We sell mosquito control to households, online and at a fixed shop price. We need a small quadcopter drone that hunts flying mosquitoes around a terrace or room and kills them with its propellers; our base station, already designed, finds the prey and guides the drone to it by radio.

1. Volume: 10,000 a year. Parts and assembly should cost no more than €45 each.
2. Size: within 120 x 120 x 50 mm ready to fly, so that it fits the base. Mass: 45 g at most.
3. Patrol: three minutes on one charge of a 3.8 V single-cell battery, at an average of 19 W.
4. Agility: full thrust of at least 2.5 times its weight.
5. Aiming: the base hands over an insect half a metre ahead and within 25 degrees of the nose's axis. From there the drone follows it with its own 40 kHz sonar.
6. Duty: about five flights a night for 100 nights a year, in warm, damp air with dew and insect remains. No rain.
7. Knocks: it will meet walls at up to 2 m/s. The battery must stay in place, with no pull on its tabs. A wall or hand at the side must not reach the blades.
8. Charging: the base has two sprung pins, 9.8 mm apart across the drone and 1.5 mm behind its middle. They give 5.5 V of either polarity, at up to 0.45 A. The cradle will be shaped to the drone and places it within 1 mm. A charge may take 1.5 hours.
9. Battery: the owner changes it by hand, without tools.
10. Repair: our service desk changes a motor or propeller with hand tools and no soldering.

**Design reasoning**

## What the brief means in numbers

I design for 40 g, so each rotor carries 10 g in hover. Patrol at 19 W and 3.8 V is 5 A; three minutes take 5 x 0.05 = 250 mAh. The season is 500 flights, or 25 hours.

A wall met at 2 m/s and a stop within 1 mm give 2²/(2 x 0.001) = 2,000 m/s², about 200 g. I size the battery's hold for 300 g: a 10 g pack then pulls with 30 N.

## How large a propeller fits in 120 mm

Hover power falls as the disc grows. Side knocks call for a ring round each propeller, and the rings set the width.

| Propeller | Width over four rings | Ideal hover power |
|---|---|---|
| 31 mm | smallest | 29% more than 40 mm |
| 40 mm | 104 mm | 0.56 W per rotor |
| 51 mm | about 126 mm, too wide | lowest |

I take 40 mm, with three blades. The motors stand on a 55 mm square. Each ring's throat is 21.2 mm in radius, and its lip flares to 49 mm across. The blades lie wholly within the ring's height. In this model the faces are open above and below, because insects must get in.

The gap at the blade tips is about 1.3 mm. That costs some of a duct's gain in thrust, but leaves room for a ring that flexes.

## Drive

Small brushed motors are cheaper, but 25 hours a season would wear out their brushes. I buy brushless outrunners, 12.2 mm across, with no gearing.

| For each rotor | Needed | Available |
|---|---|---|
| Hover, 20,000 rpm | 0.6 mN m | 0.9 mN m continuous, at 2 A |
| Full thrust, 35,000 rpm | 1.8 mN m | 1.8 mN m peak, at 4 A |
| Speed | 35,000 rpm | controller allows 50,000 rpm |
| Propeller's grip on the shaft | 1.8 mN m | about 8 mN m, to be tested |

At full thrust the four should lift 120 g, three times the weight. The motor has no torque to spare there. Two bronze bushes guide the 1 mm shaft, and a clip below the base holds it against the lift.

## One frame instead of an assembly

Separate ducts bolted to a centre plate would need smaller moulds, but also more screws and labour. The €45 aim decides for one moulded frame: rings, struts, battery holder and board posts in one shot. Its parting line steps down between the ducts, so the mould needs no slides.

Six struts, 1.9 x 2.2 mm, run from each motor pad and curve up outside the ring. I choose polypropylene: it is tough, and polycarbonate would weigh a third more (1.20 against 0.905 g/cm³).

## A battery that slides out

A square cell under the canopy would keep the underside clear, but the owner would need a screwdriver. A stick cell of 65 x 11.5 x 6 mm and 300 mAh fits lengthwise between the motors and slides in from behind.

Its moulded cap is a closed loop. In a head-on knock the cell bears on the loop's nose, and straps carry the pull back to two stops on the frame. If the upper strap takes all 30 N, its stress is 30/(5.6 x 0.7) = 7.7 MPa. Each frame stop takes 15 N at a lever of 1.3 mm on a section 1 mm wide and 2.5 mm long: 15 x 1.3/1.04 = 19 MPa. The stops would yield near 50 N. They push on the cap about 1.5 mm above the strap's middle, and if the strap alone took the bending, it would see 30 x 1.5/0.46 = 98 MPa, more than PA6 bears. It must be thicker there, or the share that cell and wrap take be worked out, and then tested.

A thumb latch on the cap holds the pack against sliding back. The plug is pulled first and isolates everything.

## Hearing a mosquito at 40 kHz

The wavelength is 343/40,000 = 8.6 mm. Four microphones on a square of 10 mm would give fine angles, but more than one possible bearing beyond 25 degrees. So I place the lower pair's sound ducts 4.1 mm apart, under half a wavelength, for a single bearing. The upper pair, 10.3 mm apart, refines it. The pairs are 10.1 mm apart in height, which gives one elevation within asin(4.3/10.1) = 25 degrees: the handover cone.

A 9.9 mm emitter stands between them, behind a grille with triangular holes and a cloth. A soft boot keeps its sound out of the microphones' ducts. The nose tilts up by 15 degrees.

## Materials and processes at 10,000 a year

| Piece | Material | Process, and what it asks |
|---|---|---|
| Frame | PP | injection moulding; drafted walls, stepped parting |
| Canopy | PC-ABS | injection moulding; slides for nose and cheeks |
| Grille | PA6 | injection moulding along its holes; slide for the hook |
| Propellers, two hands | PA6 | injection moulding; 0.25 mm trailing edge |
| Cell cap | PA6 | injection moulding, parted down the middle; one slide |
| Acoustic boot | silicone | pressed in a mould |
| Acoustic mesh | polyester cloth | die cut |
| Foam pads | closed-cell foam | die cut |
| Charging contacts | phosphor bronze | stamped, folded, gilded |
| Two boards | FR4 | etched, populated, lacquered against dew |

Motors, cell, emitter, screws, grommets and plugs are bought. The flight board uses the common 25.5 mm square hole pattern, turned by 45 degrees, on four silicone grommets.

## Leads

Soldered motor leads would carry the current best, but the repair need rules them out. Each motor has a three-pole plug that enters its socket from below, so the canopy stays on during a repair. The plugs are rated at 1 A, and I estimate 1.6 A a pin on patrol.

An eight-core ribbon, 58 mm long, lets the canopy lie beside the frame while it is plugged in. The power wires are gripped under the rear deck, with a loop behind for drawing the plug. A four-core lead joins the charging contacts and the cell's thermistor to the board. A bridge rectifier on the board accepts either polarity.

## Assembly and service

1. Screw the motors to the frame from below and tape their wires to the struts.
2. Clip on the contacts; fit the thermistor and foam pads.
3. Seat the flight board, press the power wires into their jaws, and plug in motors and charge lead.
4. Put sonar board and boot into the canopy, snap on the grille and fit its two screws.
5. Plug in the ribbon. Four screws from below hold canopy and board together.
6. Press on the propellers, with each shaft supported from below.
7. Slide in the pack and plug it in.

For a motor change, the propeller comes off, the tape is cut, the plug is drawn and three screws come out.

## Check against the brief

| Need | Verdict |
|---|---|
| 1. €45 | Not costed; quotes for parts, moulds and labour have to be added up. The one-piece frame without slides, the bought motors and the standard hole patterns serve it. |
| 2. Size | Met without guards: 104 mm wide, 109 mm long over the power lead's loop, 42 mm high, within 120 x 120 x 50. The guards must stay within that too. |
| 2. Mass | To be weighed with guards and stronger plugs: 40 g as designed without them; adding up the pieces gives up to 42 g, which leaves 3 g for both. |
| 3. Three minutes at 19 W | Missed: the motor plugs would carry 1.6 A a pin, and are rated at 1 A. The time itself is to be tested: a new cell gives at most 300 mAh/5 A = 3.6 minutes. Missed once it has lost 17% of its capacity. Draw to be tested with guards on, which raise it. |
| 4. Thrust | To be tested with guards on: three times the weight expected with open rings, at the motor's full peak torque. At the 45 g limit, the guards may cost no more than 6% of that thrust. |
| 5. Aiming | Bearing met by geometry: at 25 degrees the lower pair's paths differ by 4.1 x sin 25 = 1.7 mm, under the 4.3 mm of half a wavelength. Elevation becomes ambiguous at about 25 degrees, so it has no margin at the cone's edge: the upper pair must come lower. That, the half metre and the kill by the propellers are to be tested. |
| 6. Duty and damp | To be tested, above all the bushes; the motors are open |
| 7. Battery in a knock | To be tested. Head-on, the strap's pull is 7.7 MPa and the stops see 19 MPa, but the cap's bending is not in these figures, nor is a rearward knock, which the latch must hold. There the 0.55 g plug also tugs at its socket with 1.6 N at 300 g; how the socket is held, so that the tabs feel no pull, has to be worked out. |
| 7. Blades at the side | Met at rest: the blades lie 12.3 to 16.1 mm high, the closed ring 11.8 to 18.0. Rubbing and the ring's strength during a knock to be tested |
| 8. Charging | Pin positions met: the pads reach 1.8 mm or more from the pins' centres, against 1 mm of misplacing; an hour at 0.3 A, plus the taper near full charge, to be tested |
| 9. Battery change | Met: plug and latch, no tools |
| 10. Repair | Met: plugs, screws and pressed-on propellers |

Five weak spots of the model that follows have to go before release:
- The motor plugs run above their rating and could overheat. They and their sockets must give way to a three-pole type rated for more than the patrol current with guards on, itself above 1.6 A, and tested at full thrust; it may take more room and weight. The two sockets on each side already fill 12.3 of the 12.9 mm that the board offers there, so a wider type needs a new layout of the board, which has to be worked out.
- Fingers can still reach the blades from above or below, so safe handling is missed. Each ring needs a removable guard over both faces, with gaps that stop a child's finger short of the blades but let a mosquito through; the gap has to be found by test, and the guards will cost thrust and some of the 3 g left under the mass limit. How the upper guards clear the nose, and how the lower ones get past struts and motor and are held there, has to be worked out.
- The cell is a wear part, to be replaced within the season, and misses the three minutes once worn. Either a larger cell must fit the mass limit, or the buyer must agree to spare cells, which is still to be asked.
- Elevation has no margin at the edge of the handover cone. The upper pair of microphones must come lower; their place beside the emitter has to be worked out.
- The cap's upper strap could break where the stops bend it. It must be thicker there, unless cell and wrap are shown to take enough of the load.

The weak spots I accept, provided that thrust and sonar reach pass their tests:
- The wide tip gap costs thrust.
- The nose overhangs about 1% of each front propeller's disc.
- The grille is only about 30% open, which costs sonar reach.

design.py (build123d, millimetres) builds the pieces and their assembly, and ends with product, the parts list, where each made piece names the folder of its shop programs. Its other words: bodies: what moves as one, the first standing still; joins: how the copies of a body hold; joints: a tree, each at 0 in the pose drawn; after: joints that move first; holds_by: the pair that keeps a setting, or hand, or load; flexible: thin and springy; stops: copies that meet at the end of a range; cables: drawn only; order: each copy with the way it comes from, and how far; show: about six seconds of the product at work; comes_out: pulls right out; in_place: wound, tied or threaded where it sits; limbs: a latch, tab or flap that bends as part of its piece; yearly: how many are made in a year; spec: the ratings, loads, sizes and flows of such a product; drives: what moves each axis; balances: it walks, flies, swims or balances. Part 1 of 2:

FILE: design.py
"""Mosquito-hunting ducted micro quadcopter: one cell, four brushless rotors, and a 40 kHz sonar in the nose, which points to -y."""
import functools
import math

from build123d import *


UP = (Align.CENTER, Align.CENTER, Align.MIN)
DOWN = (Align.CENTER, Align.CENTER, Align.MAX)
DRAFT = 1

# Ducts
MOTOR_XY = 27.5
CORNERS = [(1, -1), (-1, -1), (-1, 1), (1, 1)]  # front left, front right, rear right, rear left
THROAT_R, RING_WALL, RING_Z = 21.2, 0.8, 11.8
STEP_Z, STEP = 13, 0.1
FLARE_R, FLARE_TURN, LIP_EDGE = 5.7, 56.5, 0.35
LIP_Z, LIP_CLEAR = 17.6, 24.5  # the lip's widest line, and the radius that clears it

# Struts: three forks under each ring; top and underside rise on arcs (radius) from the end of the flat
FORK_ANGLE, FORK_R, FORK_SPREAD, FORK_FLAT = -55, 6.8, 29, 6.3
STRUT_W, STRUT_H, STRUT_DRAFT, STRUT_EDGE = 1.9, 2.2, 0.6, 0.6
STRUT_TOP_R, STRUT_UNDER_R, STRUT_TURN = 8.4, 11.3, 88.5
PAD_SIDE, PAD_BLEND, CROTCH_R = 6.3, 4, 0.8
PAD_T, HEAD_ROOM = 1.2, 2.9
MOTOR_PCD, MOTOR_HOLE, SHAFT_RELIEF = 6.6, 1.6, 3  # the class's motor face, three M1.4 on a 6.6 circle

# Bridges between the rings
LUG_D, LUG_HOLE, LUG_TOP, LUG_EDGE = 2.8, 1.2, 18.2, 0.2
SIDE_LUG_X, SIDE_BRIDGE_W, SIDE_BRIDGE_TOP = 29.8, 2.4, 16
DECK_LUG_Y, DECK_IN, DECK_OUT, DECK_Z, DECK_WALL = 29.2, 24.8, 32.3, 13.8, 0.9
BEAK_TOP, BEAK_TIP, BEAK_W, BEAK_CHIN = 32.9, 34.8, 3.4, 0.6
PLINTH_Y, PLINTH_W, PLINTH_H, PLINTH_LEAN, PLINTH_CORNER = (-27, -25.7), 6, 1.2, 0.6, 0.9  # the bevelled step before the nose's chin

# Board posts, on the 25.5 x 25.5 flight board pattern turned 45 degrees
POST_R = 25.5 / math.sqrt(2)
POSTS = [(POST_R, 0), (0, POST_R), (-POST_R, 0), (0, -POST_R)]
BAR_W, BAR_Z, SEAT_Z, SEAT_D, SCREW_Z, SCREW_ROOM = 2, 10.8, 12.4, 5.2, 11.2, 3.1
POST_D, POST_HOLE, POST_TOP = 3.1, 1.6, 14.2

# Battery holder
WALL_X, WALL_T, RAIL_Z, RAIL_TOP, RAIL_KNEE, RAIL_END = 7.2, 1, 6.4, 9.4, 12.5, 20
FLOOR_Z, FLOOR_T, FLOOR_Y = 0.3, 1.1, (-10, 4.6)
HEEL = (7.8, 2.6)
PIP_Y, PIP_D = 1.5, 3.4  # the gate's pip under the floor, which is also the middle foot
WINDOW_Y, WINDOW_Z = (-3.6, 0), 4.7
BUTTRESS_Y, BUTTRESS_W, BUTTRESS_OUT = (-8.8, -5.2, 2), 2.2, 0.9
SADDLE_Y, SADDLE_T, SADDLE_TOP = 14.5, 1.2, 10.8
GUIDE_Y, GUIDE_T, GUIDE_TOP, RUNNER_W, CELL_PLAY = (-9.3, -4.3), 0.9, 5.8, 2, 0.4  # ribs that guide the cell
RUNNER_END, RUNNER_TIP, LEAD_IN = 12.2, 0.4, 30  # the runner reaches out behind the floor, and ends in a ramp
STRUT_PLAY = 0.5  # the inner struts are relieved where the pack passes
FOAM_L, FOAM_H, FOAM_T = 4.8, 5.6, 2  # a pad pinched between the guides on each side, which the pack squeezes by 29%
CONTACT_X, CONTACT_W, CONTACT_T, CONTACT_GRIP = 4.9, 3.6, 0.15, 0.05
CONTACT_PAD, CONTACT_TAB, CONTACT_END = 6, 5, 0.5
CHANNEL_T, CHANNEL_PLAY = 0.75, 0.15  # the floor is thinner under each contact, whose edges so lie sunk, away from the cell
CATCH_AT, CATCH_D, CATCH_H = 3.2, 1.4, 0.5  # a ramped pip on the floor that snaps into a hole of the contact

# The pack: the cell lies between the nose, the straps and the tail of its cap, and a wrap goes round both
CELL_W, CELL_H, CELL_L, CELL_EDGE, CELL_CHAMFER = 11.5, 6, 65, 2.4, 0.7  # the class's 300 mAh stick cell
CAP_NOSE, CAP_EDGE, CAP_ROUND = 1.4, 3.2, 1
CAP_TAIL, CAP_PLAY, STRAP_W, STRAP_T, WRAP_T = 1, 0.05, 5.6, 0.7, 0.1
CAP_Y, CAP_H = CELL_L / 2 + CAP_PLAY, CELL_H + 2 * (CAP_PLAY + STRAP_T)
PACK_W, PACK_H, PACK_EDGE, PACK_Z = CELL_W + 2 * WRAP_T, CAP_H + 2 * WRAP_T, CAP_EDGE + WRAP_T, FLOOR_Z + FLOOR_T
CELL_MID = PACK_Z + PACK_H / 2

# Two keels under the rear deck stop the cell's cap, and the keeper between their ends holds its latch
KEEL_X, KEEL_T, KEEL_Z, KEEL_TOP, STOP_Y, STOP_Z = 2.1, 1, 11.5, 14.6, 27.6, PACK_Z + PACK_H + CELL_PLAY
KEEPER_Y, KEEPER_T, KEEPER_TOP = 39.5, 1.5, 13.5
# Each power wire lies between a keel and a jaw: three teeth squeeze it by 0.35, and a barb under it narrows the slot's mouth to 1
JAW_Y, JAW_T, JAW_Z, JAW_GAP, JAW_LEAD_IN = (25.4, 37), 0.7, 11.2, 1.6, 0.3
JAW_TEETH, JAW_BITE = (26.4, 28.4, 30.4), 0.35
GRIP_Y, GRIP_BARB, GRIP_Z = 35.2, 0.6, 12.4  # the barb lies behind the beak, where the mould's top half reaches it

# Nose: x across, y up the grille's face, z out of it
NOSE_AT, NOSE_TILT = (0, -24.7, 32.5), 15
NOSE = Location(NOSE_AT, (90 - NOSE_TILT, 0, 0))
SHIELD = [(2.9, -10), (6.6, -6.4), (9.7, 0.6), (9.9, 6.2), (5, 9.4)]  # corners that the rim's curve rounds
CHIN_WAY = [(-0.01, -1), (-0.02, -0.1), (0, 0), (0, 0), (0, 0)]
JAW_WAY = [(0, -1), (0, -1), (0, -1), (0, 0), (0, 0)]
SEAM_Y, HEM_Z = -19, 18.1
# Cowl rows: depth behind the face, growth all round, drop of the chin
COWL = [(0, 0, 0), (1.2, 0.05, 0.5), (2.1, 0.09, 2), (3.1, 0.13, 4), (4.5, 0.19, 5.8), (6.5, 0.27, 6.7), (9, 0.37, 7), (12, 0.5, 7.2)]
RIM_W, RIM_EDGE, RIM_PROUD = 1.25, 0.5, 0.3
LATTICE_T, LATTICE_PITCH, LATTICE_RIB, LATTICE_NODE, LATTICE_DRAFT, LATTICE_EDGE = 0.7, 2.37, 0.6, 0.9, 1, 0.12
LATTICE_BACK, LATTICE_COLUMN = RIM_PROUD + LATTICE_T, LATTICE_PITCH * math.sqrt(3) / 2
TAB_W, TAB_T, TAB_END, TAB_Y, TAB_PLAY = 3.6, 0.7, 5.2, 3.3, 0.1
CHIN_SCREWS, CHIN_BOSS, CHIN_HOLE = [(3.2, -10.1), (-3.2, -10.1)], 2.8, 1.6  # two screws from inside hold the nose's chin
HOOK_W, HOOK_T, HOOK_Y, HOOK_BARB, HOOK_PLAY = 2.4, 0.7, 7, 0.6, 0.05  # a snap hook behind the tunnel's ledge holds its crown
TUNNEL_IN, TUNNEL_LEDGE, TUNNEL_END, ROOM_DEPTH = 1.5, 0.7, 14, 11.5
MIC_ROOM, MIC_ROOM_Y, MIC_ROOM_REACH = (6.6, 2), -7.5, 2.5  # a slot through the ledge clears the two lower microphones

# Canopy rows: y, hem, then x and z of toe, wing root, shoulder, crown and roof, and the ridge's height
SKIN = [
    (SEAM_Y, 4.7, 5.5, 20.4, 7.2, 24.9, 9.7, 31, 10.1, 37.6, 5.1, 40.7, 40.7),
    (-14, 7, 7.1, 20.2, 8, 24.3, 9.6, 30, 9.8, 36, 4.9, 39, 39.2),
    (-10, 10.3, 10, 19.7, 8.7, 22.8, 9.3, 28.8, 9.3, 34.4, 4.6, 37.4, 37.9),
    (-7, 14, 13.6, 19.3, 9, 21.4, 9, 27.9, 8.8, 33, 4.2, 35.9, 37),
    (-5, 17.7, 17.3, 19.2, 9.2, 20.9, 8.8, 27.3, 8.5, 32.1, 3.9, 35.1, 36.5),
    (-3.6, 20.6, 20.3, 19.2, 9.3, 20.8, 8.7, 26.9, 8.3, 31.5, 3.8, 34.6, 36.1),
    (-2.2, 22.4, 22.2, 19.3, 9.3, 20.8, 8.6, 26.5, 8.1, 31, 3.7, 34.1, 35.7),
    (0, 23.2, 23, 19.3, 9.3, 20.8, 8.4, 26, 7.9, 30.2, 3.6, 33.4, 35.1),
    (2.2, 22.3, 22.1, 19.1, 9.1, 20.6, 8.2, 25.5, 7.7, 29.5, 3.5, 32.7, 34.4),
    (3.6, 20.4, 20.1, 19, 8.9, 20.4, 8.1, 25.2, 7.6, 29.1, 3.5, 32.3, 34),
    (5, 17.5, 17.1, 19, 8.7, 20.4, 8, 24.9, 7.5, 28.7, 3.4, 31.9, 33.6),
    (7, 13.9, 13.5, 19, 8.4, 20.5, 7.8, 24.6, 7.3, 28.1, 3.4, 31.3, 33),
    (10, 10.2, 9.9, 19.3, 7.8, 21, 7.4, 24.2, 6.9, 27.3, 3.2, 30.3, 32),
    (14, 7.3, 7.2, 19.6, 6.9, 21.4, 6.7, 23.8, 6.3, 26.2, 3, 29, 30.4),
    (19, 5.6, 5.5, 19.6, 5.4, 21.2, 5.3, 23, 4.9, 24.9, 2.4, 27.1, 28),
    (24, 4.3, 4.2, 19.4, 4.1, 20.6, 4, 21.9, 3.6, 23.3, 1.7, 24.7, 25.1),
    (28.2, 3.3, 3.2, 19.2, 3.1, 20.2, 3, 21.3, 2.6, 22.5, 1.2, 23.7, 23.9),
]
# The hollow back behind the crease: y, height of its crest, its radius
BACK = [(-9, 38.9, 15), (-3.5, 36.1, 15), (2, 33.5, 14), (8, 30.9, 12), (15, 28, 9.5), (21, 25.8, 8.5), (25, 24.8, 8.5), (30, 25.5, 8.5)]
BACK_HALF = 7.5
# The room inside, in rows like the skin's
ROOM = [
    (-17, 4.6, 4.55, 20, 4.5, 24, 4.4, 29, 4.3, 34.5, 2.2, 36.5, 36.7),
    (-13.5, 6.1, 6.05, 20, 5.95, 24, 5.85, 29, 5.75, 35.2, 2.9, 37.2, 37.5),
    (-10, 8.8, 8.5, 19, 7.7, 22, 7.6, 28.5, 7.5, 33.8, 3.9, 36.1, 36.7),
    (-6, 11.5, 11.2, 18.7, 8, 20.2, 7.7, 27, 7.4, 31.8, 3.5, 34.4, 35.6),
    (0, 12.5, 12.2, 18.6, 8.1, 19.8, 7.3, 25.6, 6.9, 29.6, 3.2, 32.4, 33.3),
    (6, 11, 10.7, 18.4, 7.4, 19.4, 6.8, 24.3, 6.4, 27.7, 3, 30.1, 30.6),
    (10, 8.7, 8.4, 18.7, 6.7, 20.5, 6.3, 23.8, 5.9, 26.6, 2.8, 28.5, 28.9),
    (14, 6.2, 6.1, 19.2, 5.8, 21.2, 5.6, 23.4, 5.3, 25.4, 2.6, 26.9, 27.2),
    (19, 4.5, 4.4, 19.2, 4.3, 21, 4.2, 22.5, 3.9, 24.1, 2, 25.1, 25.3),
    (27, 2.6, 2.5, 19.2, 2.4, 20.1, 2.3, 21.1, 1.9, 22, 0.9, 22.8, 22.9),
]
END_DRAFT = 3
ROOF_Z, ROOF_FALL = 26.1, 20  # the middle of the roof's wall over the rear boss
BOSS_D, BOSS_Z, BOSS_RIB, BOSS_PILOT, PILOT_SPARE, CANOPY_SCREW_L = 3.8, 15.6, 0.9, 1.1, 0.6, 7
BOSS_TOPS = [18.9, 27, 18.9, 21]  # where each boss ends, in the order of the posts
PILOT_L, TAIL_SCREW_L, TAIL_BORE = 4.6, 14, 1.8  # the tall rear boss is cored in two steps, and takes a longer screw
SCREW_LENGTHS = [CANOPY_SCREW_L, TAIL_SCREW_L, CANOPY_SCREW_L, CANOPY_SCREW_L]

# Sonar
MESH_T, SONAR_DEPTH, SONAR_T, SONAR_IN = 0.2, 8.7, 0.8, 1.7
EMITTER_Y, EMITTER_D, EMITTER_H, EMITTER_PITCH, EMITTER_HOLE = -0.1, 9.9, 7.1, 5, 0.8  # Murata MA40S4S
# Two sound ducts open above the emitter and two below it, each behind the middle of a rib, so that all hear through two like holes.
# The lower pair, under half a wavelength apart, gives the bearing, and the upper pair refines it. The 10 mm between the pairs give the elevation,
# with 7.4 degrees of phase to the degree; the base hands the prey over within 25 degrees of the axis, where that phase has one meaning.
MIC_RIBS = [(2.5, 1.25), (1, -3)]  # columns across and pitches up from the lattice's node
PORT_SHIFT = (-0.35, 0.45)  # each port lies alike in its duct, inward and up, which keeps the microphones off the board's edge
MIC_PORT, MIC_DUCT, BOOT_WALL, BOOT_PLAY, BOOT_LEAD_IN = 0.5, 2, 0.55, 0.1, 0.2
COLLAR_H, BOOT_SQUEEZE = 5, 0.3  # only the ducts reach the mesh; half of the squeeze is drawn at each end
PEG_R, PEG_ANGLE, PEG_D = 5.8, 78, 1  # two tapered pegs wedge in the board and clock the boot
NOTCH_Y, NOTCH_R = 5.8, 0.5  # the board's notch for the nose's hook
LINK_WAYS, LINK_PITCH, LINK_SOCKET, LINK_PLUG = 8, 0.8, (8.6, 2.4, 1.8), (7, 1.4, 2.2)  # JST SUR
LINK_Y, LINK_IN, LINK_WIRE, PLUG_FLANGE = -12.2, 1.4, 0.45, 0.5
LINK_PINS = {"+3V3": 1, "GND": (2, 4), "MIC_CLOCK": 3, "MIC_DATA0": 5, "MIC_DATA1": 6, "PING_A": 7, "PING_B": 8}

# Flight board
BOARD_Z, BOARD_T, BOARD_CLEAR, BOARD_TIP, BOARD_CORNER = 13.6, 0.8, 25, 21.6, 1.5
GROMMET_HOLE, GROMMET_D, GROMMET_BORE, GROMMET_H = 4, 5.4, 3, 3.6  # soft-mount grommet for a 4 mm hole; its flanges are squeezed by 14%
SOCKET_X, SOCKET_Y, SOCKET_PITCH, SOCKET_HOLE = 12, 3.4, 1.25, 0.5  # Molex PicoBlade, three ways
SOCKET, SOCKET_OUT, PLUG, PLUG_IN, PLUG_GRIP = (3.2, 5.5, 4.2), 0.45, (2, 4.3, 4), 3.3, 0.04
POWER_PAD, POWER_HOLE = (6.1, 10.6), 1.5
CHARGE_AT, CHARGE_SOCKET, CHARGE_PLUG = (7.75, 0), (5.4, 2.4, 1.8), (3.8, 1.4, 2.2)  # JST SUR, for the contacts and the thermistor
CHARGE_PINS = {"CONTACT_A": 1, "CELL_HEAT": 2, "GND": 3, "CONTACT_B": 4}
AERIAL_PAD, AERIAL_HOLE = (-8.4, 0), 0.5
FILM, FILM_TIP, FILM_PITCH = (3.2, 7, 0.15), 1.5, 1.6  # the thermistor that a foam pad presses on the cell
MOTOR_WIRE, TAPE_W, TAPE_T, TAPE_TURN = 0.55, 2.5, 0.1, 20

# Motor, from the face of its pad
BELL_D, BELL_TOP, BELL_BOSS, BELL_SPOKES, SPOKE_W = 12.2, 8.1, 9.6, 6, 0.8
SHAFT_D, SHAFT_TOP = 1, 16.6
BELL_FOOT, BELL_WALL, BELL_LID, BOSS_OD = 2.4, 0.4, 0.7, 3.4
BASE_D, BASE_T, TUBE_D, TUBE_TOP, BUSH_D, BUSH_L = 9.4, 1.8, 3.4, 7, 2.4, 1.5
STACK_D, STACK_Z, STACK_H, TEETH, TOOTH_W, COIL_T = 9.6, 3.2, 3, 9, 0.7, 0.4
POLES, MAGNET_T, CLIP_D, CLIP_T, GROOVE_D = 12, 0.75, 2.2, 0.25, 0.7
MOTOR_SCREW, MOTOR_SCREW_L, MOTOR_SCREW_PITCH, MOTOR_SCREW_HEAD = 1.4, 3, 0.3, (2.4, 0.7)

# Propeller
HUB_D, HUB_H, HUB_EDGE = 6.4, 4.7, 0.3
PROP_D, BLADES = 40, 3
PROP_TURNS = [95, 105, 80, 100]  # where the blades stand
HUB_CORE, HUB_CORE_H, HUB_WEB = (2.8, 4.8), 3.7, 0.7
HUB_BORE, HUB_GRIP, HUB_RIB, HUB_LEAD_IN = 1.06, 0.9, 0.4, 0.3  # the shaft clears the bore and crushes three ribs in it, which hold about 8 mN m
# Blade rows: radius, sweep, width in plan, rise across it, height of its middle, thickness
BLADE = [(1.8, 0, 4.2, 3.2, 2.35, 1), (5, 0, 5.4, 3.4, 2.35, 0.95), (9, 0, 7, 3.4, 2.35, 0.9), (13, 0.3, 7.2, 2.8, 2.3, 0.85),
         (17, 0.9, 5.8, 1.8, 2.2, 0.8), (20.2, 1.7, 2.8, 0.7, 2.1, 0.7)]
# The aerofoil, from its round nose on: share of the chord, share of the thickness
FOIL = [(0.05, 0.7), (0.15, 0.92), (0.35, 1), (0.6, 0.97), (0.8, 0.85), (0.9, 0.65)]
BLADE_TAIL, BLADE_CAMBER = 0.25, 0.04  # the section stays full far aft, so that the mould fills this thin trailing edge

# The latch on the cell's cap. The barb's corner swings 0.25 rearward as the arm bends
LATCH_ROOT, LATCH_END, LATCH_W, LATCH_T, LATCH_PLAY, LATCH_TURN = 30, 45, 4.8, 1, 0.3, 10.8
BARB_W, BARB_H, BARB_PLAY, THUMB_RIBS, THUMB_RIB = 2, 1.4, 0.5, 3, 0.5
GUSSET_Y = 21.5
HOOD_END, HOOD_T, HOOD_EDGE, HOOD_SLANT = 41.5, 1, 1.2, 24  # a hood over the plug is the latch's stop

# Battery plug, A30, with a ribbed grip that stands out behind the struts
POWER_PLUG, POWER_IN, POWER_KEY, POWER_PITCH, POWER_WIRE = (6, 18, 3.2), 3.5, 0.8, 2.8, 1.6
GRIP_RIBS, GRIP_PITCH, GRIP_RIB = 4, 1.5, 0.7
POWER_Y, POWER_SLACK, POWER_SAG, POWER_LOOP_R = CELL_L / 2 - POWER_IN, 4.5, 0.6, 4.8


def polar(r, angle):
    return Vector(r * math.cos(math.radians(angle)), r * math.sin(math.radians(angle)))


def slope(height, angle=DRAFT):
    return height * math.tan(math.radians(angle))


def rounded(corners, closed=False):
    """A spline that rounds each corner of a polygon, from the middle of one side to the middle of the next."""
    p = [Vector(c) for c in ([corners[-1], *corners, corners[0]] if closed else corners)]
    ends = [(a + b) / 2 for a, b in zip(p, p[1:])]
    if not closed:
        ends[0], ends[-1] = p[0], p[-1]
    points = [a * (1 - t) ** 2 + c * 2 * t * (1 - t) + b * t * t for a, c, b in zip(ends, p[1:], ends[1:]) for t in (0, 1 / 3, 2 / 3)]
    return Edge.make_spline(points + ends[-1:] * (not closed), periodic=closed, parameters=list(range(len(points) + 1)))


def even(rows, count):
    """Rows at even steps, on curves that pass through the given ones and never overshoot them."""
    steps = [math.dist(a, b) for a, b in zip(rows, rows[1:])]
    rates = [[(v - u) / h for u, v in zip(a, b)] for a, b, h in zip(rows, rows[1:], steps)]
    slopes = [rates[0], *([2 * p * q / (p + q) if p * q > 0 else 0 for p, q in zip(a, b)] for a, b in zip(rates, rates[1:])), rates[-1]]
    out = []
    for i in range(count):
        s, k = i * sum(steps) / (count - 1), 0
        while k < len(steps) - 1 and s > steps[k]:
            s, k = s - steps[k], k + 1
        t, h = s / steps[k], steps[k]
        out.append([(1 + 2 * t) * (1 - t) ** 2 * a + t * (1 - t) ** 2 * h * p + t * t * (3 - 2 * t) * b + t * t * (t - 1) * h * q
                    for a, b, p, q in zip(rows[k], rows[k + 1], slopes[k], slopes[k + 1])])
    return out


# ---------------------------------------------------------------- frame

FORKS = [FORK_ANGLE + turn for turn in (0, 120, 240)]
LEAD_FORK = FORKS[2]
STRUTS = [Rot(Z=a) * Pos(FORK_R, 0) * Rot(Z=side * FORK_SPREAD) * Pos(FORK_FLAT, 0) for a in FORKS for side in (1, -1)]
DUCTS = [(sx * MOTOR_XY, sy * MOTOR_XY) for sx, sy in CORNERS]
FOOT_R = THROAT_R - slope(STEP_Z - RING_Z)


def flare(offset):
    """Start, middle and end (radius, height) of the arc that a ring's wall follows, offset outward from its inside."""
    centre = Vector(THROAT_R + STEP + FLARE_R, STEP_Z + STEP)
    return [centre + polar(FLARE_R - offset, 180 - DRAFT - FLARE_TURN * share) for share in (0, 0.5, 1)]


def strut():
    """The rising part of one strut, along +x from the end of its flat: it curves up outside the ring to the lip."""
    with BuildPart() as part:
        with BuildSketch(Plane.XZ):
            with BuildLine():
                ends = []
                for z, radius in ((STRUT_H, STRUT_TOP_R), (0, STRUT_UNDER_R)):
                    arc = JernArc((0, z), (1, 0), radius, STRUT_TURN)
                    ends.append(PolarLine(arc @ 1, LIP_Z - (arc @ 1).Y, STRUT_TURN, length_mode=LengthMode.VERTICAL) @ 1)
                Line((0, 0), (0, STRUT_H))
                Line(*ends)
            make_face()
        extrude(amount=STRUT_W, both=True)
        for side in (1, -1):
            split(bisect_by=Plane((0, side * STRUT_W / 2, STRUT_H), z_dir=(0, side, -slope(1, STRUT_DRAFT))), keep=Keep.BOTTOM)
    return part.part


def sharp(solid, edge):
    """Whether two faces meet at an angle along this edge."""
    a, b = [f.normal_at(edge @ 0.5) for f in solid.faces() if any(edge.is_same(e) for e in f.edges())]
    return a.get_angle(b) > 45


def spider():
    """What carries a motor: a three-sided pad whose corners fork into six struts."""
    rising = strut()
    half, spread = STRUT_W / 2, math.radians(FORK_SPREAD)
    along, across = polar(1, FORK_SPREAD), polar(half, FORK_SPREAD + 90)
    fork, side = Vector(FORK_R, 0), polar(1, 60)
    shoulder = fork + across + along * ((PAD_SIDE - (fork + across).dot(side)) / along.dot(side))
    arm = [fork + along * (FORK_FLAT + 0.5) - across, fork + along * (FORK_FLAT + 0.5) + across, shoulder]
    outline = [Vector(p.X, -p.Y) for p in arm[::-1]] + [Vector(FORK_R + half / math.sin(spread), 0)] + arm
    with BuildPart() as part:
        with BuildSketch(Plane.XY.offset(STRUT_H)) as plan:
            Polygon(*[p.rotate(Axis.Z, a) for a in FORKS for p in outline], align=None)
            for corner, radius in ((shoulder, PAD_BLEND), (outline[3], CROTCH_R)):
                fillet([v for v in plan.vertices() if abs(Vector(v).length - corner.length) < 1e-4], radius)
        extrude(amount=-STRUT_H, taper=STRUT_DRAFT)
        with Locations(*STRUTS):
            Box(1, 2 * STRUT_W, 4 * STRUT_H, align=(Align.MIN, Align.CENTER, Align.CENTER), mode=Mode.SUBTRACT)
            add(rising)
        fillet([e for e in part.edges() if e.center().Z < LIP_Z - 0.1 and sharp(part.part, e)], STRUT_EDGE)
        Cylinder(SHAFT_RELIEF / 2, STRUT_H, align=UP, mode=Mode.SUBTRACT)
        with BuildSketch():
            Circle(MOTOR_PCD / 2 - MOTOR_HOLE / 2)
            with PolarLocations(MOTOR_PCD / 2, 3, FORK_ANGLE + 60):
                Circle(HEAD_ROOM / 2)
        extrude(amount=STRUT_H - PAD_T, mode=Mode.SUBTRACT)
        with PolarLocations(MOTOR_PCD / 2, 3, FORK_ANGLE + 60):
            Cylinder(MOTOR_HOLE / 2, STRUT_H, align=UP, mode=Mode.SUBTRACT)
    return part.part


def bore(*below):
    """The air inside a ring, to the middle of its wall; below the ring it follows the given points to the axis."""
    mid = flare(RING_WALL / 2)
    with BuildPart() as part:
        with BuildSketch(Plane.XZ):
            with BuildLine():
                ThreePointArc(*mid)
                Polyline(mid[0], *below, (0, LIP_Z + 2), (mid[2].X, LIP_Z + 2), mid[2])
            make_face()
        revolve(axis=Axis.Z)
    return part.part


def ring():
    """A duct's wall: upright below, a fine step, and a flare that ends in a round lip."""
    inner, outer = flare(0), flare(RING_WALL - STEP)
    with BuildPart() as part:
        with BuildSketch(Plane.XZ):
            with BuildLine():
                Polyline(outer[0], (FOOT_R + RING_WALL, RING_Z), (FOOT_R, RING_Z), (THROAT_R, STEP_Z), inner[0])
                ThreePointArc(*inner)
                ThreePointArc(*outer)
                ThreePointArc(inner[2], (inner[2] + outer[2]) / 2 + polar(LIP_EDGE, 90 - DRAFT - FLARE_TURN), outer[2])
            make_face()
        revolve(axis=Axis.Z)
    return part.part


def duct():
    """The front left duct about its motor's axis; its inner strut is relieved for the pack."""
    struts, wall = spider(), ring()
    air = bore((THROAT_R + 0.3, RING_Z + 0.2), (0, RING_Z + 0.2))
    with BuildPart() as part:
        add(struts)
        add(air, mode=Mode.SUBTRACT)
        with BuildSketch(Plane.XZ):
            with Locations((-MOTOR_XY, CELL_MID + CELL_PLAY / 2)):
                RectangleRounded(PACK_W + STRUT_PLAY, PACK_H + CELL_PLAY, PACK_EDGE)
        extrude(amount=MOTOR_XY, both=True, mode=Mode.SUBTRACT)
        add(wall)
    return part.part


def well(floor, half_x, half_y, clear=LIP_CLEAR):
    """The open space between the four lips, down to floor, drafted for the top half of the mould."""
    with BuildPart() as part:
        with Locations((0, 0, floor)):
            Box(2 * half_x, 2 * half_y, LIP_Z + 1 - floor, align=UP)
        with Locations(*[(x, y, 0) for x, y in DUCTS]):
            Cone(clear + slope(LIP_Z), clear - slope(2), LIP_Z + 2, align=UP, mode=Mode.SUBTRACT)
    return part.part


def wall_x(z):
    """The inside of the holder's side wall, which leans outward."""
    return WALL_X + slope(z - FLOOR_Z)


def window():
    """The slot through both walls of the holder, open upward."""
    lean = slope(LIP_Z - WINDOW_Z, END_DRAFT)
    with BuildPart() as part:
        with BuildSketch(Plane.YZ):
            Polygon((WINDOW_Y[0], WINDOW_Z), (WINDOW_Y[1], WINDOW_Z), (WINDOW_Y[1] + lean, LIP_Z), (WINDOW_Y[0] - lean, LIP_Z), align=None)
        extrude(amount=WALL_X + 2 * WALL_T, both=True)
    return part.part


def contact_catch():
    """A round pip whose rear side is a ramp"""
    with BuildPart() as part:
        Cylinder(CATCH_D / 2 - 0.03, CATCH_H, align=UP)
        split(bisect_by=Plane((0, CATCH_D / 2, 0), z_dir=(0, slope(1, 25), 1)), keep=Keep.BOTTOM)
    return part.part


def holder_opening():
    """The space above the holder: down to the rails between the saddles, and down to the saddles' tops beyond."""
    return [well(RAIL_TOP, MOTOR_XY, SADDLE_Y - SADDLE_T), well(SADDLE_TOP, MOTOR_XY, MOTOR_XY)]


def holder():
    """The battery holder: a floor with a runner and two pairs of guide ribs between buttressed walls, rails to the rings, and two saddles over the pack."""
    slot, opening, catch = window(), holder_opening(), contact_catch()
    floor_top = FLOOR_Z + FLOOR_T
    with BuildPart() as part:
        with BuildSketch(Plane.YZ):
            Polygon((FLOOR_Y[0], FLOOR_Z), (FLOOR_Y[1], FLOOR_Z), HEEL, (HEEL[0] + 0.3, RAIL_Z), (RAIL_END, RAIL_Z), (RAIL_END, LIP_Z),
                    (-RAIL_END, LIP_Z), (-RAIL_END, RAIL_Z), (FLOOR_Y[0] - 0.3, RAIL_Z), align=None)
        extrude(amount=2 * WALL_X)
        split(bisect_by=Plane((WALL_X + WALL_T, 0, FLOOR_Z), z_dir=(1, 0, -slope(1))), keep=Keep.BOTTOM)
        for y in BUTTRESS_Y:
            sections = []
            for z, share in ((FLOOR_Z + FLOOR_T, 0.15), (RAIL_TOP - 0.1, 1)):
                x = wall_x(z) + WALL_T - 0.1
                sections.append(Face(Wire.make_polygon([(x, y - share * BUTTRESS_W / 2, z), (x + share * BUTTRESS_OUT + 0.1, y, z), (x, y + share * BUTTRESS_W / 2, z)])))
            loft(sections)
        with BuildSketch(Plane.XZ):
            Polygon((-1, floor_top), (wall_x(floor_top), floor_top), (wall_x(LIP_Z), LIP_Z), (-1, LIP_Z), align=None)
        extrude(amount=RAIL_KNEE, both=True, mode=Mode.SUBTRACT)
        with BuildSketch(Plane.XZ.offset(RAIL_KNEE), Plane.XZ.offset(-RAIL_END)):
            Polygon((-1, RAIL_Z), (wall_x(RAIL_Z), RAIL_Z), (wall_x(RAIL_Z) - slope(LIP_Z - RAIL_Z), LIP_Z), (-1, LIP_Z), align=None)
        extrude(amount=RAIL_END - RAIL_KNEE, mode=Mode.SUBTRACT)
        with BuildSketch(Plane.XZ.offset(-FLOOR_Y[1])):
            Polygon((-1, 0), (wall_x(0), 0), (wall_x(floor_top), floor_top), (-1, floor_top), align=None)
        extrude(amount=-RAIL_END, mode=Mode.SUBTRACT)
        with BuildSketch(Plane.YZ):
            with Locations((SADDLE_Y, RAIL_Z), (-SADDLE_Y, RAIL_Z)):
                top = SADDLE_T / 2 + slope(LIP_Z - RAIL_Z)
                Polygon((-SADDLE_T / 2, 0), (SADDLE_T / 2, 0), (top, LIP_Z - RAIL_Z), (-top, LIP_Z - RAIL_Z), align=None)
        extrude(amount=WALL_X + WALL_T / 2)
        with BuildSketch(Plane.XY.offset(floor_top - 0.1)):
            with Locations(*[(-1, y) for y in GUIDE_Y]):
                Rectangle(WALL_X + WALL_T / 2 + 1, GUIDE_T, align=(Align.MIN, Align.CENTER))
        extrude(amount=GUIDE_TOP - floor_top + 0.1, taper=0.6)
        with BuildSketch(Plane.YZ):
            tip = FLOOR_Z + RUNNER_TIP
            Polygon((GUIDE_Y[0], FLOOR_Z), (RUNNER_END, FLOOR_Z), (RUNNER_END, tip), (RUNNER_END - slope(PACK_Z - tip, 90 - LEAD_IN), PACK_Z), (GUIDE_Y[0], PACK_Z), align=None)
        extrude(amount=RUNNER_W / 2)
        with Locations((CONTACT_X - CONTACT_W / 2 - CHANNEL_PLAY, FLOOR_Y[1] - CONTACT_TAB - 2 * CHANNEL_PLAY, FLOOR_Z + CHANNEL_T)):
            Box(WALL_X - CONTACT_X + CONTACT_W / 2 + CHANNEL_PLAY, 2 * CONTACT_TAB, FLOOR_T - CHANNEL_T, align=Align.MIN, mode=Mode.SUBTRACT)
        with BuildSketch(Plane.XZ):
            with Locations((0, CELL_MID + CELL_PLAY / 2)):
                RectangleRounded(PACK_W + CELL_PLAY, PACK_H + CELL_PLAY, PACK_EDGE)
        extrude(amount=RAIL_END, both=True, mode=Mode.SUBTRACT)
        mirror(about=Plane.YZ)
        add([slot, *opening], mode=Mode.SUBTRACT)
        with Locations((0, PIP_Y)):
            Cylinder(PIP_D / 2, FLOOR_Z, align=UP)
        with Locations(*[(side * CONTACT_X, FLOOR_Y[1] - CATCH_AT, FLOOR_Z + CHANNEL_T) for side in (1, -1)]):
            add(catch)
    return part.part


def post_bars():
    """Four bars from ring to ring, bevelled at their ends, each with a seat and a hollow post for a grommet."""
    opening = well(SEAT_Z, MOTOR_XY, MOTOR_XY)
    with BuildPart() as part:
        with BuildSketch(Plane.XY.offset(LIP_Z)):
            with PolarLocations(POST_R, 4):
                Rectangle(BAR_W, POST_R)
        extrude(amount=BAR_Z - LIP_Z, taper=DRAFT)
        add(opening, mode=Mode.SUBTRACT)
        with Locations(*[(x, y, BAR_Z - 0.1) for x, y in DUCTS]):
            Cone(LIP_CLEAR, THROAT_R, RING_Z - BAR_Z + 0.25, align=UP, mode=Mode.SUBTRACT)
        with Locations(*[(x, y, BAR_Z) for x, y in POSTS]):
            Cylinder(SEAT_D / 2, SEAT_Z - BAR_Z, align=UP)
            Cone(POST_D / 2 + slope(POST_TOP - BAR_Z, 0.6), POST_D / 2, POST_TOP - BAR_Z, align=UP)
            Cone(POST_HOLE / 2, POST_HOLE / 2 + slope(POST_TOP - BAR_Z, 0.6), POST_TOP - BAR_Z, align=UP, mode=Mode.SUBTRACT)
            Cylinder(SCREW_ROOM / 2, SCREW_Z - BAR_Z, align=UP, mode=Mode.SUBTRACT)
    return part.part


def deck():
    """The rear bridge: a hollow deck with a lug, and a faceted beak. The front one is its mirror image.
    The beak's facets end where the lips overhang them"""
    between = well(DECK_Z, MOTOR_XY, BEAK_TIP + 1)
    chin = DECK_Z + BEAK_CHIN
    with BuildPart() as part:
        top = [(0, BEAK_TOP), *[(side * BEAK_W, y) for side in (1, -1) for y in (DECK_OUT, DECK_OUT - 1)]]
        foot = [(0, BEAK_TIP), *[(side * (BEAK_W + 1), y) for side in (1, -1) for y in (DECK_OUT + 0.1, DECK_OUT - 1)]]
        ConvexPolyhedron([(*p, LIP_Z) for p in top] + [(*p, z) for p in foot for z in (DECK_Z, chin)], align=None)
        add(between, mode=Mode.INTERSECT)
        with BuildSketch(Plane.XY.offset(LIP_Z)):
            with Locations((0, (DECK_IN + DECK_OUT) / 2)):
                Rectangle(4 * BEAK_W, DECK_OUT - DECK_IN)
        extrude(amount=DECK_Z - LIP_Z, taper=DRAFT)
        with BuildSketch(Plane.XY.offset(DECK_Z)):
            with Locations((0, (DECK_IN + DECK_OUT) / 2 + 0.2)):
                RectangleRounded(2 * BEAK_W + 1, DECK_OUT - DECK_IN - 2 * DECK_WALL + 0.2, 1)
        extrude(amount=LIP_Z - DECK_WALL - DECK_Z, taper=END_DRAFT, mode=Mode.SUBTRACT)
        with Locations((0, DECK_LUG_Y, LIP_Z)):
            Cylinder(LUG_D / 2, HEM_Z - 0.2 - LIP_Z, align=UP)
            Hole(LUG_HOLE / 2, 2 * DECK_WALL)
        fillet(part.faces().sort_by(Axis.Z)[-1].edges(), LUG_EDGE)
    return part.part


def plinth():
    """A step on the front deck, with a leaning face and bevelled corners, from which the nose's chin rises."""
    front, back = PLINTH_Y
    corners = [(side * (x - lean), y, z) for side in (1, -1) for z, lean in ((LIP_Z - 0.1, 0), (LIP_Z + PLINTH_H, PLINTH_LEAN))
               for x, y in ((PLINTH_W / 2 - PLINTH_CORNER, front + lean), (PLINTH_W / 2, min(front + lean + PLINTH_CORNER, back)), (PLINTH_W / 2, back))]
    with BuildPart() as part:
        ConvexPolyhedron(list(set(corners)), align=None)
    return part.part


def jaw_tooth():
    """An upright half-round rib with a pointed foot, which the wire is pressed past"""
    height = LIP_Z - DECK_WALL / 2 - GRIP_Z
    with BuildPart() as part:
        Cone(JAW_BITE, JAW_BITE + slope(height, STRUT_DRAFT), height, align=UP)
        Cone(JAW_BITE / 4, JAW_BITE, GRIP_BARB, align=DOWN)
    return part.part


def keels():
    """Under the rear deck: two keels that end in front in the cell's stops and behind in the latch's keeper, and the power wires' jaws"""
    roof, end, front, tooth = LIP_Z - DECK_WALL / 2, KEEPER_Y + KEEPER_T, DECK_IN + 0.2, jaw_tooth()
    flank, lean = KEEL_X + KEEL_T / 2, slope(LIP_Z - JAW_Z, STRUT_DRAFT)
    jaw = flank + JAW_GAP
    with BuildPart() as part:
        with BuildSketch(Plane.YZ):
            Polygon((front, roof), (front + slope(roof - STOP_Z), STOP_Z), (STOP_Y, STOP_Z), (STOP_Y, KEEL_Z), (end - RUNNER_TIP, KEEL_Z), (end, KEEL_Z + RUNNER_TIP),
                    (end, KEEPER_TOP), (JAW_Y[1], KEEL_TOP), (DECK_OUT - 0.4, KEEL_TOP), (DECK_OUT - 0.4, roof), align=None)
        extrude(amount=KEEL_X + KEEL_T)
        split(bisect_by=Plane((flank, 0, KEEL_Z), z_dir=(1, 0, -slope(1, STRUT_DRAFT))), keep=Keep.BOTTOM)
        with BuildSketch(Plane.XZ.offset(-KEEPER_Y)):
            inner = KEEL_X - KEEL_T / 2
            Polygon((-1, 0), (inner + slope(KEEL_Z, STRUT_DRAFT), 0), (inner - slope(LIP_Z - KEEL_Z, STRUT_DRAFT), LIP_Z), (-1, LIP_Z), align=None)
        extrude(amount=KEEPER_Y, mode=Mode.SUBTRACT)
        # The jaw's inside is drafted downward under the deck, and upward beside the barb
        for start, stop, draft in ((JAW_Y[0], GRIP_Y, -lean), (GRIP_Y, JAW_Y[1], lean)):
            with BuildSketch(Plane.XZ.offset(-stop)):
                Polygon((jaw, JAW_Z + JAW_LEAD_IN), (jaw + JAW_LEAD_IN, JAW_Z), (jaw + JAW_T, JAW_Z), (jaw + JAW_T + lean, LIP_Z), (jaw + draft, LIP_Z), align=None)
            extrude(amount=stop - start)
        with Locations(*[(flank if k % 2 else jaw, y, GRIP_Z) for k, y in enumerate(JAW_TEETH)]):
            add(tooth)
        with BuildSketch(Plane.XZ.offset(-JAW_Y[1])):
            Polygon((KEEL_X, KEEL_Z), (flank, KEEL_Z), (flank + GRIP_BARB, KEEL_Z + GRIP_BARB), (flank + GRIP_BARB, GRIP_Z), (KEEL_X, GRIP_Z), align=None)
        extrude(amount=JAW_Y[1] - GRIP_Y - JAW_LEAD_IN)
        mirror(about=Plane.YZ)
    return part.part


def side_bridge():
    """The bridge between a front and a rear ring, with its six-sided lug."""
    with BuildPart() as part:
        with BuildSketch(Plane.XY.offset(LIP_Z)):
            with Locations((SIDE_LUG_X - 0.4, 0)):
                Rectangle(SIDE_BRIDGE_W + 0.6, 12)
        extrude(amount=SIDE_BRIDGE_TOP - 2 * DECK_WALL - LIP_Z, taper=DRAFT)
        add(well(SIDE_BRIDGE_TOP, 2 * MOTOR_XY, MOTOR_XY), mode=Mode.SUBTRACT)
        with BuildSketch(Plane.XY.offset(SIDE_BRIDGE_TOP - 2 * DECK_WALL)):
            with Locations((SIDE_LUG_X, 0)):
                RegularPolygon(LUG_D / 2 + 0.2, 6)
        extrude(amount=LUG_TOP - SIDE_BRIDGE_TOP + 2 * DECK_WALL, taper=DRAFT)
        with Locations((SIDE_LUG_X, 0, LUG_TOP)):
            Cone(LUG_HOLE / 2 - slope(5), LUG_HOLE / 2, 5, align=DOWN, mode=Mode.SUBTRACT)
        fillet(part.faces().sort_by(Axis.Z)[-1].edges(), LUG_EDGE)
    return part.part


@functools.cache
def make_frame():
    one, bridges = duct(), [deck(), side_bridge()]
    air = bore((THROAT_R + 0.3, RING_Z + 0.2), (THROAT_R + 0.3, RING_Z - 0.2), (LIP_CLEAR - 0.7, RAIL_Z - 1), (0, RAIL_Z - 1))
    middle = [holder(), post_bars(), keels(), plinth(), *bridges, *[b.rotate(Axis.Z, 180) for b in bridges]]
    left = [one.moved(Location(DUCTS[0])), one.mirror(Plane.XZ).moved(Location(DUCTS[3]))]
    with BuildPart() as part:
        add(middle)
        with Locations(*DUCTS):
            add(air, mode=Mode.SUBTRACT)
        add(left + [d.rotate(Axis.Z, 180) for d in left])
    return part.part


# ---------------------------------------------------------------- canopy and nose

CHIN_HEADS = [NOSE * Pos(x, y, -ROOM_DEPTH) * Rot(X=180) for x, y in CHIN_SCREWS]


def shield(depth=0.0, grow=0.0, chin=0.0, way=CHIN_WAY):
    """The grille's outline at a depth behind its face, grown all round and drawn down at the chin."""
    half = [Vector(x + chin * dx, y + chin * dy) for (x, y), (dx, dy) in zip(SHIELD, way)]
    p = half + [Vector(-c.X, c.Y) for c in half[::-1]]
    out = [(b - a).normalized().cross(Vector(0, 0, 1)) for a, b in zip(p[-1:] + p, p)]
    corners = [c + (m + n) * grow / (1 + m.dot(n)) - Vector(0, 0, depth) for c, m, n in zip(p, out, out[1:] + out[:1])]
    return Face(Wire([rounded(corners, closed=True)]))


def rib(row, foot):
    """One cross-section of the canopy, standing on the height foot."""
    y, hem, *sizes, ridge = row
    half = [(hem, foot), *zip(sizes[::2], sizes[1::2]), (0, ridge)]
    sides = rounded([(x, y, z) for x, z in half]), rounded([(-x, y, z) for x, z in half[::-1]])
    return Face(Wire([*sides, Edge.make_line((-hem, y, foot), (hem, y, foot))]))


def arch(y, crest, radius):
    """What lies above one cross-section of the hollow back."""
    w, low = BACK_HALF, crest - radius + math.sqrt(radius ** 2 - BACK_HALF ** 2)
    return Face(Wire([Edge.make_three_point_arc((-w, y, low), (0, y, crest), (w, y, low)), *Wire.make_polygon([(w, y, low), (w, y, crest + 5), (-w, y, crest + 5), (-w, y, low)], close=False).edges()]))


@functools.cache
def canopy_skin():
    with BuildPart() as part:
        loft([rib(row, HEM_Z) for row in even(SKIN, 41)])
        loft([arch(*row) for row in even(BACK, 12)], mode=Mode.SUBTRACT)
        split(bisect_by=Plane((0, SKIN[-1][0] - 0.05, HEM_Z), z_dir=(0, 1, slope(1, END_DRAFT))), keep=Keep.BOTTOM)
    return part.part


@functools.cache
def canopy_room():
    with BuildPart() as part:
        loft([rib(row, HEM_Z - 0.5) for row in even(ROOM, 25)])
        split(bisect_by=Plane(NOSE).offset(-ROOM_DEPTH), keep=Keep.BOTTOM)
        split(bisect_by=Plane((0, ROOM[-1][0] - 0.05, HEM_Z), z_dir=(0, 1, slope(1, END_DRAFT))), keep=Keep.BOTTOM)
    return part.part


@functools.cache
def tunnel():
    """The way in from the nose, with a ledge that seats the sonar board. Its floor is level, for the mould's slide"""
    seat, ledge = SONAR_DEPTH + SONAR_T, TUNNEL_IN + TUNNEL_LEDGE
    with BuildPart() as part:
        loft([shield(0, slope(seat) - TUNNEL_IN, slope(seat, NOSE_TILT), JAW_WAY), shield(seat, -TUNNEL_IN)])
        loft([shield(seat - 0.5, -ledge), shield(TUNNEL_END, -ledge - slope(TUNNEL_END - seat, END_DRAFT), -slope(TUNNEL_END - seat + 0.5, NOSE_TILT), JAW_WAY)])
        for depth in (-MIC_ROOM_REACH, MIC_ROOM_REACH):
            with BuildSketch(Plane.XY.offset(-seat - depth)):
                with Locations((0, MIC_ROOM_Y + slope(depth, NOSE_TILT + DRAFT))):
                    Rectangle(MIC_ROOM[0] - 2 * slope(depth), MIC_ROOM[1], align=(Align.CENTER, Align.MIN))
        loft()
    return part.part.moved(NOSE)


def chin_holes():
    """Holes for the nose's screws. The mould's slide draws level and the screws rise, so they are oval"""
    with BuildPart() as part:
        for head in CHIN_HEADS:
            wall = head.position.Y - SEAM_Y
            with BuildSketch(Plane((head.position.X, SEAM_Y, head.position.Z + slope(wall, NOSE_TILT) / 2), (1, 0, 0), (0, 1, 0))):
                SlotCenterToCenter(slope(wall, NOSE_TILT), CHIN_HOLE + 2 * slope(wall, 0.6), rotation=90)
            extrude(amount=wall + 1, taper=0.6)
        split(bisect_by=Plane(NOSE).offset(-ROOM_DEPTH))
    return part.part


def bosses():
    """Four screw bosses. Each has a spigot that meets a post inside its grommet, and a rib that spans the grommet's flange."""
    with BuildPart() as part:
        for k, ((x, y), top) in enumerate(zip(POSTS, BOSS_TOPS)):
            with Locations((x, y, BOSS_Z)):
                Cone(BOSS_D / 2, BOSS_D / 2 + slope(top - BOSS_Z), top - BOSS_Z, align=UP)
                Cone(POST_D / 2, POST_D / 2 + slope(BOSS_Z - POST_TOP), BOSS_Z - POST_TOP, align=DOWN)
            with BuildSketch(Plane.XY.offset(BOSS_Z)):
                with Locations((x, y)):
                    Rectangle(BOSS_RIB, GROMMET_D - 0.2, rotation=90 * k)
            extrude(amount=top - BOSS_Z, taper=-0.6)
        split(bisect_by=Plane((0, POST_R, ROOF_Z), z_dir=(0, slope(1, ROOF_FALL), 1)), keep=Keep.BOTTOM)
    return part.part


def pilots():
    """A short pilot for each screw's end. In the rear boss a wider bore leads up to it, so that the mould's pin has a stout shank"""
    with BuildPart() as part:
        for (x, y), length in zip(POSTS, SCREW_LENGTHS):
            with Locations((x, y, SCREW_Z + length + PILOT_SPARE)):
                Cone(BOSS_PILOT / 2 + slope(PILOT_L / 2, 0.6), BOSS_PILOT / 2 - slope(PILOT_L / 2, 0.6), PILOT_L, align=DOWN)
        shank = TAIL_SCREW_L - CANOPY_SCREW_L
        with BuildSketch(Plane.XZ.offset(-POST_R)):
            with Locations((0, POST_TOP)):
                Polygon((0, 0), (TAIL_BORE / 2, 0), (TAIL_BORE / 2 - slope(shank, 0.6), shank - 0.3), (BOSS_PILOT / 2 - 0.1, shank + 0.1), (0, shank + 0.1), align=None)
        revolve(axis=Axis((0, POST_R, 0), (0, 0, 1)))
    return part.part


@functools.cache
def make_canopy():
    skin, room, way_in, posts, holes = canopy_skin(), canopy_room(), tunnel(), bosses(), [pilots(), chin_holes()]
    with BuildPart() as part:
        add(skin)
        add(room, mode=Mode.SUBTRACT)
        add(way_in, mode=Mode.SUBTRACT)
        add(posts)
        add(holes, mode=Mode.SUBTRACT)
    return part.part


SEAM = Plane(NOSE.inverse() * Plane.XZ.offset(-SEAM_Y).location)
HEM = Plane(NOSE.inverse() * Plane.XY.offset(HEM_Z).location)


def tab_zones(grow=0.0):
    """Where the three locating tabs stand: at the top and on each side."""
    with BuildSketch() as sketch:
        x, y = SHIELD[3][0] - TUNNEL_IN, SHIELD[4][1] - TUNNEL_IN + 0.2
        with Locations((0, y), (x, TAB_Y), (-x, TAB_Y)):
            Rectangle(TAB_W + grow, TAB_W + grow)
    return sketch.sketch


@functools.cache
def cowl():
    """The nose's outer body, with its rounded rim, before it is trimmed to the seam and the hem."""
    with BuildPart() as part:
        loft([shield(*row) for row in even(COWL, 25)])
        fillet(part.faces().sort_by(Axis.Z)[-1].edges(), RIM_EDGE)
    return part.part

@functools.cache
def cowl_room():
    """The room behind the lattice. It leaves two bosses standing in the chin, each with a pilot hole"""
    end, floor = COWL[-1][0] + 2 * LATTICE_BACK, ROOM_DEPTH - CANOPY_SCREW_L - PILOT_SPARE
    with BuildPart() as part:
        loft([shield(depth + LATTICE_BACK, grow / 2 - RIM_W - 0.1, chin) for depth, grow, chin in even(COWL, 25)])
        with Locations(*CHIN_SCREWS):
            Cone(CHIN_BOSS / 2 - slope(end - SONAR_DEPTH, 0.6), CHIN_BOSS / 2 + slope(SONAR_DEPTH, 0.6), end, align=DOWN, mode=Mode.SUBTRACT)
        with Locations(*[(x, y, -floor) for x, y in CHIN_SCREWS]):
            Cone(BOSS_PILOT / 2 + 0.06, BOSS_PILOT / 2 - 0.02, COWL[-1][0] - floor, align=DOWN)
    return part.part


@functools.cache
def lattice_air():
    """The recess inside the rim, and the triangular holes between bevelled ribs that run three ways, right up to the rim."""
    column, opening = LATTICE_COLUMN, shield(0, -RIM_W - 0.2)
    places = [(Vector((i + third / 3) * column, LATTICE_NODE + (j + (i + third) / 2) * LATTICE_PITCH), 60 * (third - 1))
              for i in range(-5, 5) for j in range(-8, 8) for third in (1, 2)]
    reach, clear = shield(0, 0.05 - RIM_W), column / 3 - LATTICE_RIB / 2
    with BuildPart() as hole:
        for depth, radius in ((0, clear + LATTICE_EDGE), (1.5 * LATTICE_EDGE, clear), (LATTICE_T, clear - slope(LATTICE_T, LATTICE_DRAFT))):
            with BuildSketch(Plane.XY.offset(-RIM_PROUD - depth)):
                RegularPolygon(radius, 3, major_radius=False)
        loft(ruled=True)
    with BuildPart() as part:
        with Locations(*[Location(p, turn) for p, turn in places if reach.is_inside(p)]):
            add(hole.part)
        extrude(opening, amount=LATTICE_BACK + 1, dir=(0, 0, -1), mode=Mode.INTERSECT)
        loft([shield(-0.3, 0.3 - RIM_W + 0.15), shield(RIM_PROUD, -RIM_W)])
    return part.part


@functools.cache
def tabs():
    """Three tabs that reach past the seam and centre the nose in the canopy. Those at the sides run on, and shut the sonar board in on its ledge.
    Their roots close a few of the holes at the rim"""
    zones, outer, length = tab_zones(), -TUNNEL_IN - TAB_PLAY, SONAR_DEPTH - LATTICE_BACK - TAB_PLAY
    with BuildPart() as roots:
        extrude(shield(LATTICE_BACK, 0.3 - RIM_W), amount=SONAR_DEPTH, dir=(0, 0, -1))
        split(bisect_by=SEAM.offset(0.1))
    with BuildPart() as part:
        extrude(shield(LATTICE_BACK, outer), amount=length, dir=(0, 0, -1))
        with Locations((0, HOOK_Y, -TAB_END)):
            Box(2 * TAB_W, TAB_W, SONAR_DEPTH, align=DOWN, mode=Mode.SUBTRACT)
        add(roots.part)
        extrude(zones, amount=SONAR_DEPTH, dir=(0, 0, -1), taper=DRAFT / 2, mode=Mode.INTERSECT)
        loft([shield(0, outer - TAB_T), shield(SONAR_DEPTH, slope(SONAR_DEPTH, DRAFT / 2) + outer - TAB_T)], mode=Mode.SUBTRACT)
    return part.part


@functools.cache
def hook():
    """An arm under the top tab. It passes the sonar board and the ledge, and its barb springs up behind them by 0.5"""
    catch, crest, under = ROOM_DEPTH + HOOK_PLAY, HOOK_Y + HOOK_BARB, HOOK_Y - HOOK_T
    tip = catch + HOOK_BARB / 2 + slope(HOOK_BARB, 90 - LEAD_IN)
    with BuildPart() as part:
        with BuildSketch(Plane.YZ):
            Polygon((under - slope(tip, STRUT_DRAFT), -LATTICE_BACK), (under, -tip), (HOOK_Y, -tip), (crest, -catch - HOOK_BARB / 2), (crest, -catch),
                    (HOOK_Y, -catch), (HOOK_Y, -TAB_END), (crest, -TAB_END), (crest, -LATTICE_BACK), align=None)
        extrude(amount=HOOK_W, both=True)
        for side in (1, -1):
            split(bisect_by=Plane((side * HOOK_W / 2, 0, -SONAR_DEPTH), z_dir=(side, 0, -slope(1, STRUT_DRAFT))), keep=Keep.BOTTOM)
    return part.part


@functools.cache
def make_grille():
    body, room, air, lugs = cowl(), cowl_room(), lattice_air(), [tabs(), hook()]
    with BuildPart() as part:
        add(body)
        add(room, mode=Mode.SUBTRACT)
        split(bisect_by=SEAM)
        split(bisect_by=HEM)
        add(air, mode=Mode.SUBTRACT)
        add(lugs)
    return part.part


def make_mesh():
    """White acoustic cloth behind the lattice, notched for the tabs and the hook."""
    outline, notches, middle = shield(0, -RIM_W - 0.2), tab_zones(0.4), shield(0, -TUNNEL_IN - TAB_PLAY - TAB_T - 0.1)
    with BuildPart() as part:
        with BuildSketch():
            add(outline)
            add(notches, mode=Mode.SUBTRACT)
            add(middle)
            with Locations((0, HOOK_Y - HOOK_T - 3 * TAB_PLAY)):
                Rectangle(TAB_W, TAB_W, align=(Align.CENTER, Align.MIN), mode=Mode.SUBTRACT)
        extrude(amount=MESH_T, dir=(0, 0, 1))
    return part.part


BOOT_H = SONAR_DEPTH - LATTICE_BACK - MESH_T + BOOT_SQUEEZE
MICS = [Vector(side * across * LATTICE_COLUMN, LATTICE_NODE + up * LATTICE_PITCH) for across, up in MIC_RIBS for side in (-1, 1)]
PORTS = [mic + Vector(math.copysign(1, mic.X) * PORT_SHIFT[0], PORT_SHIFT[1]) for mic in MICS]
PEGS = [Vector(0, EMITTER_Y) + polar(PEG_R, 90 + side * PEG_ANGLE) for side in (1, -1)]


def make_boot():
    """A collar of 30 Shore A round the emitter, with a sound duct to each microphone. The ducts press on the mesh with about 1 N in all"""
    bore_r, duct_r = (EMITTER_D + BOOT_PLAY) / 2, MIC_DUCT / 2 + BOOT_WALL
    with BuildPart() as part:
        with BuildSketch():
            with Locations((0, EMITTER_Y)):
                Circle(bore_r + BOOT_WALL)
            with Locations(*PEGS):
                Circle(PEG_D / 2 + BOOT_WALL / 2)
        extrude(amount=COLLAR_H)
        with Locations(*MICS):
            Cylinder(duct_r, BOOT_H, align=UP)
            Cylinder(MIC_DUCT / 2, BOOT_H, align=UP, mode=Mode.SUBTRACT)
        with Locations(*PEGS):
            Cone(PEG_D / 2 - BOOT_PLAY, (PEG_D + BOOT_PLAY) / 2, SONAR_T, align=DOWN)
        with Locations((0, EMITTER_Y)):
            Cylinder(bore_r, BOOT_H, align=UP, mode=Mode.SUBTRACT)
            Cone(bore_r + BOOT_LEAD_IN, bore_r, 2 * BOOT_LEAD_IN, align=UP, mode=Mode.SUBTRACT)
    return part.part


# ---------------------------------------------------------------- boards and contacts

def sonar_outline():
    """The shield's shape, with a notch for the nose's hook and two holes for the boot's pegs."""
    outline = shield(0, -SONAR_IN)
    with BuildSketch() as sketch:
        add(outline)
        with Locations((0, NOTCH_Y)):
            RectangleRounded(HOOK_W + 4 * TAB_PLAY, TAB_W, NOTCH_R, align=(Align.CENTER, Align.MIN), mode=Mode.SUBTRACT)
        with Locations(*PEGS):
            Circle(PEG_D / 2, mode=Mode.SUBTRACT)
    return sketch.sketch


def make_sonar_board():
    """Emitter on top, microphones underneath, listening through holes"""
    outline = sonar_outline()
    with BuildPart() as part:
        with BuildSketch():
            add(outline)
            with Locations(*PORTS):
                Circle(MIC_PORT / 2, mode=Mode.SUBTRACT)
            with Locations((0, EMITTER_Y - EMITTER_PITCH / 2), (0, EMITTER_Y + EMITTER_PITCH / 2)):
                Circle(EMITTER_HOLE / 2, mode=Mode.SUBTRACT)
        extrude(amount=SONAR_T, dir=(0, 0, 1))
    return part.part


SOCKETS = [(sx * SOCKET_X, sy * SOCKET_Y) for sx, sy in CORNERS]


def flight_outline():
    """A four-armed star that drops in between the lips, with a grommet hole in each arm."""
    with BuildSketch() as sketch:
        Rectangle(2 * BOARD_TIP, 2 * BOARD_TIP)
        with Locations(*DUCTS):
            Circle(BOARD_CLEAR, mode=Mode.SUBTRACT)
        fillet(sketch.vertices(), BOARD_CORNER)
        with Locations(*POSTS):
            Circle(GROMMET_HOLE / 2, mode=Mode.SUBTRACT)
    return sketch.sketch


def make_flight_board():
    """Processor with radio, inertial sensor, barometer, four speed controllers, the sonar's driver, fuses and charger"""
    outline = flight_outline()
    holes = [((x, y + k * SOCKET_PITCH), SOCKET_HOLE) for x, y in SOCKETS for k in (-1, 0, 1)] + [(AERIAL_PAD, AERIAL_HOLE)]
    holes += [((side * POWER_PAD[0], POWER_PAD[1]), POWER_HOLE) for side in (1, -1)]
    with BuildPart() as part:
        with BuildSketch():
            add(outline)
            for at, d in holes:
                with Locations(at):
                    Circle(d / 2, mode=Mode.SUBTRACT)
        extrude(amount=BOARD_T)
    return part.part


CONTACT_R = (CHANNEL_T - CONTACT_GRIP) / 2


def make_contact():
    """A spring clip over the floor's rear edge: the long leg is the pad for the base's pin, the short one takes the wire"""
    with BuildPart() as part:
        with BuildSketch(Plane.XZ):
            with BuildLine():
                for r in (CONTACT_R, CONTACT_R + CONTACT_T):
                    Line((-CONTACT_PAD, -r), (0, -r))
                    ThreePointArc((0, -r), (r, 0), (0, r))
                    Line((0, r), (-CONTACT_TAB, r))
                Line((-CONTACT_PAD, -CONTACT_R), (-CONTACT_PAD, -CONTACT_R - CONTACT_T))
                Line((-CONTACT_TAB, CONTACT_R), (-CONTACT_TAB, CONTACT_R + CONTACT_T))
            make_face()
        extrude(amount=CONTACT_W / 2, both=True)
        fillet([e for e in part.edges().filter_by(Axis.Z) if e.center().X < -1], CONTACT_END)
        with Locations((-CATCH_AT, 0)):
            Cylinder(CATCH_D / 2, FLOOR_T, align=UP, mode=Mode.SUBTRACT)
    return part.part
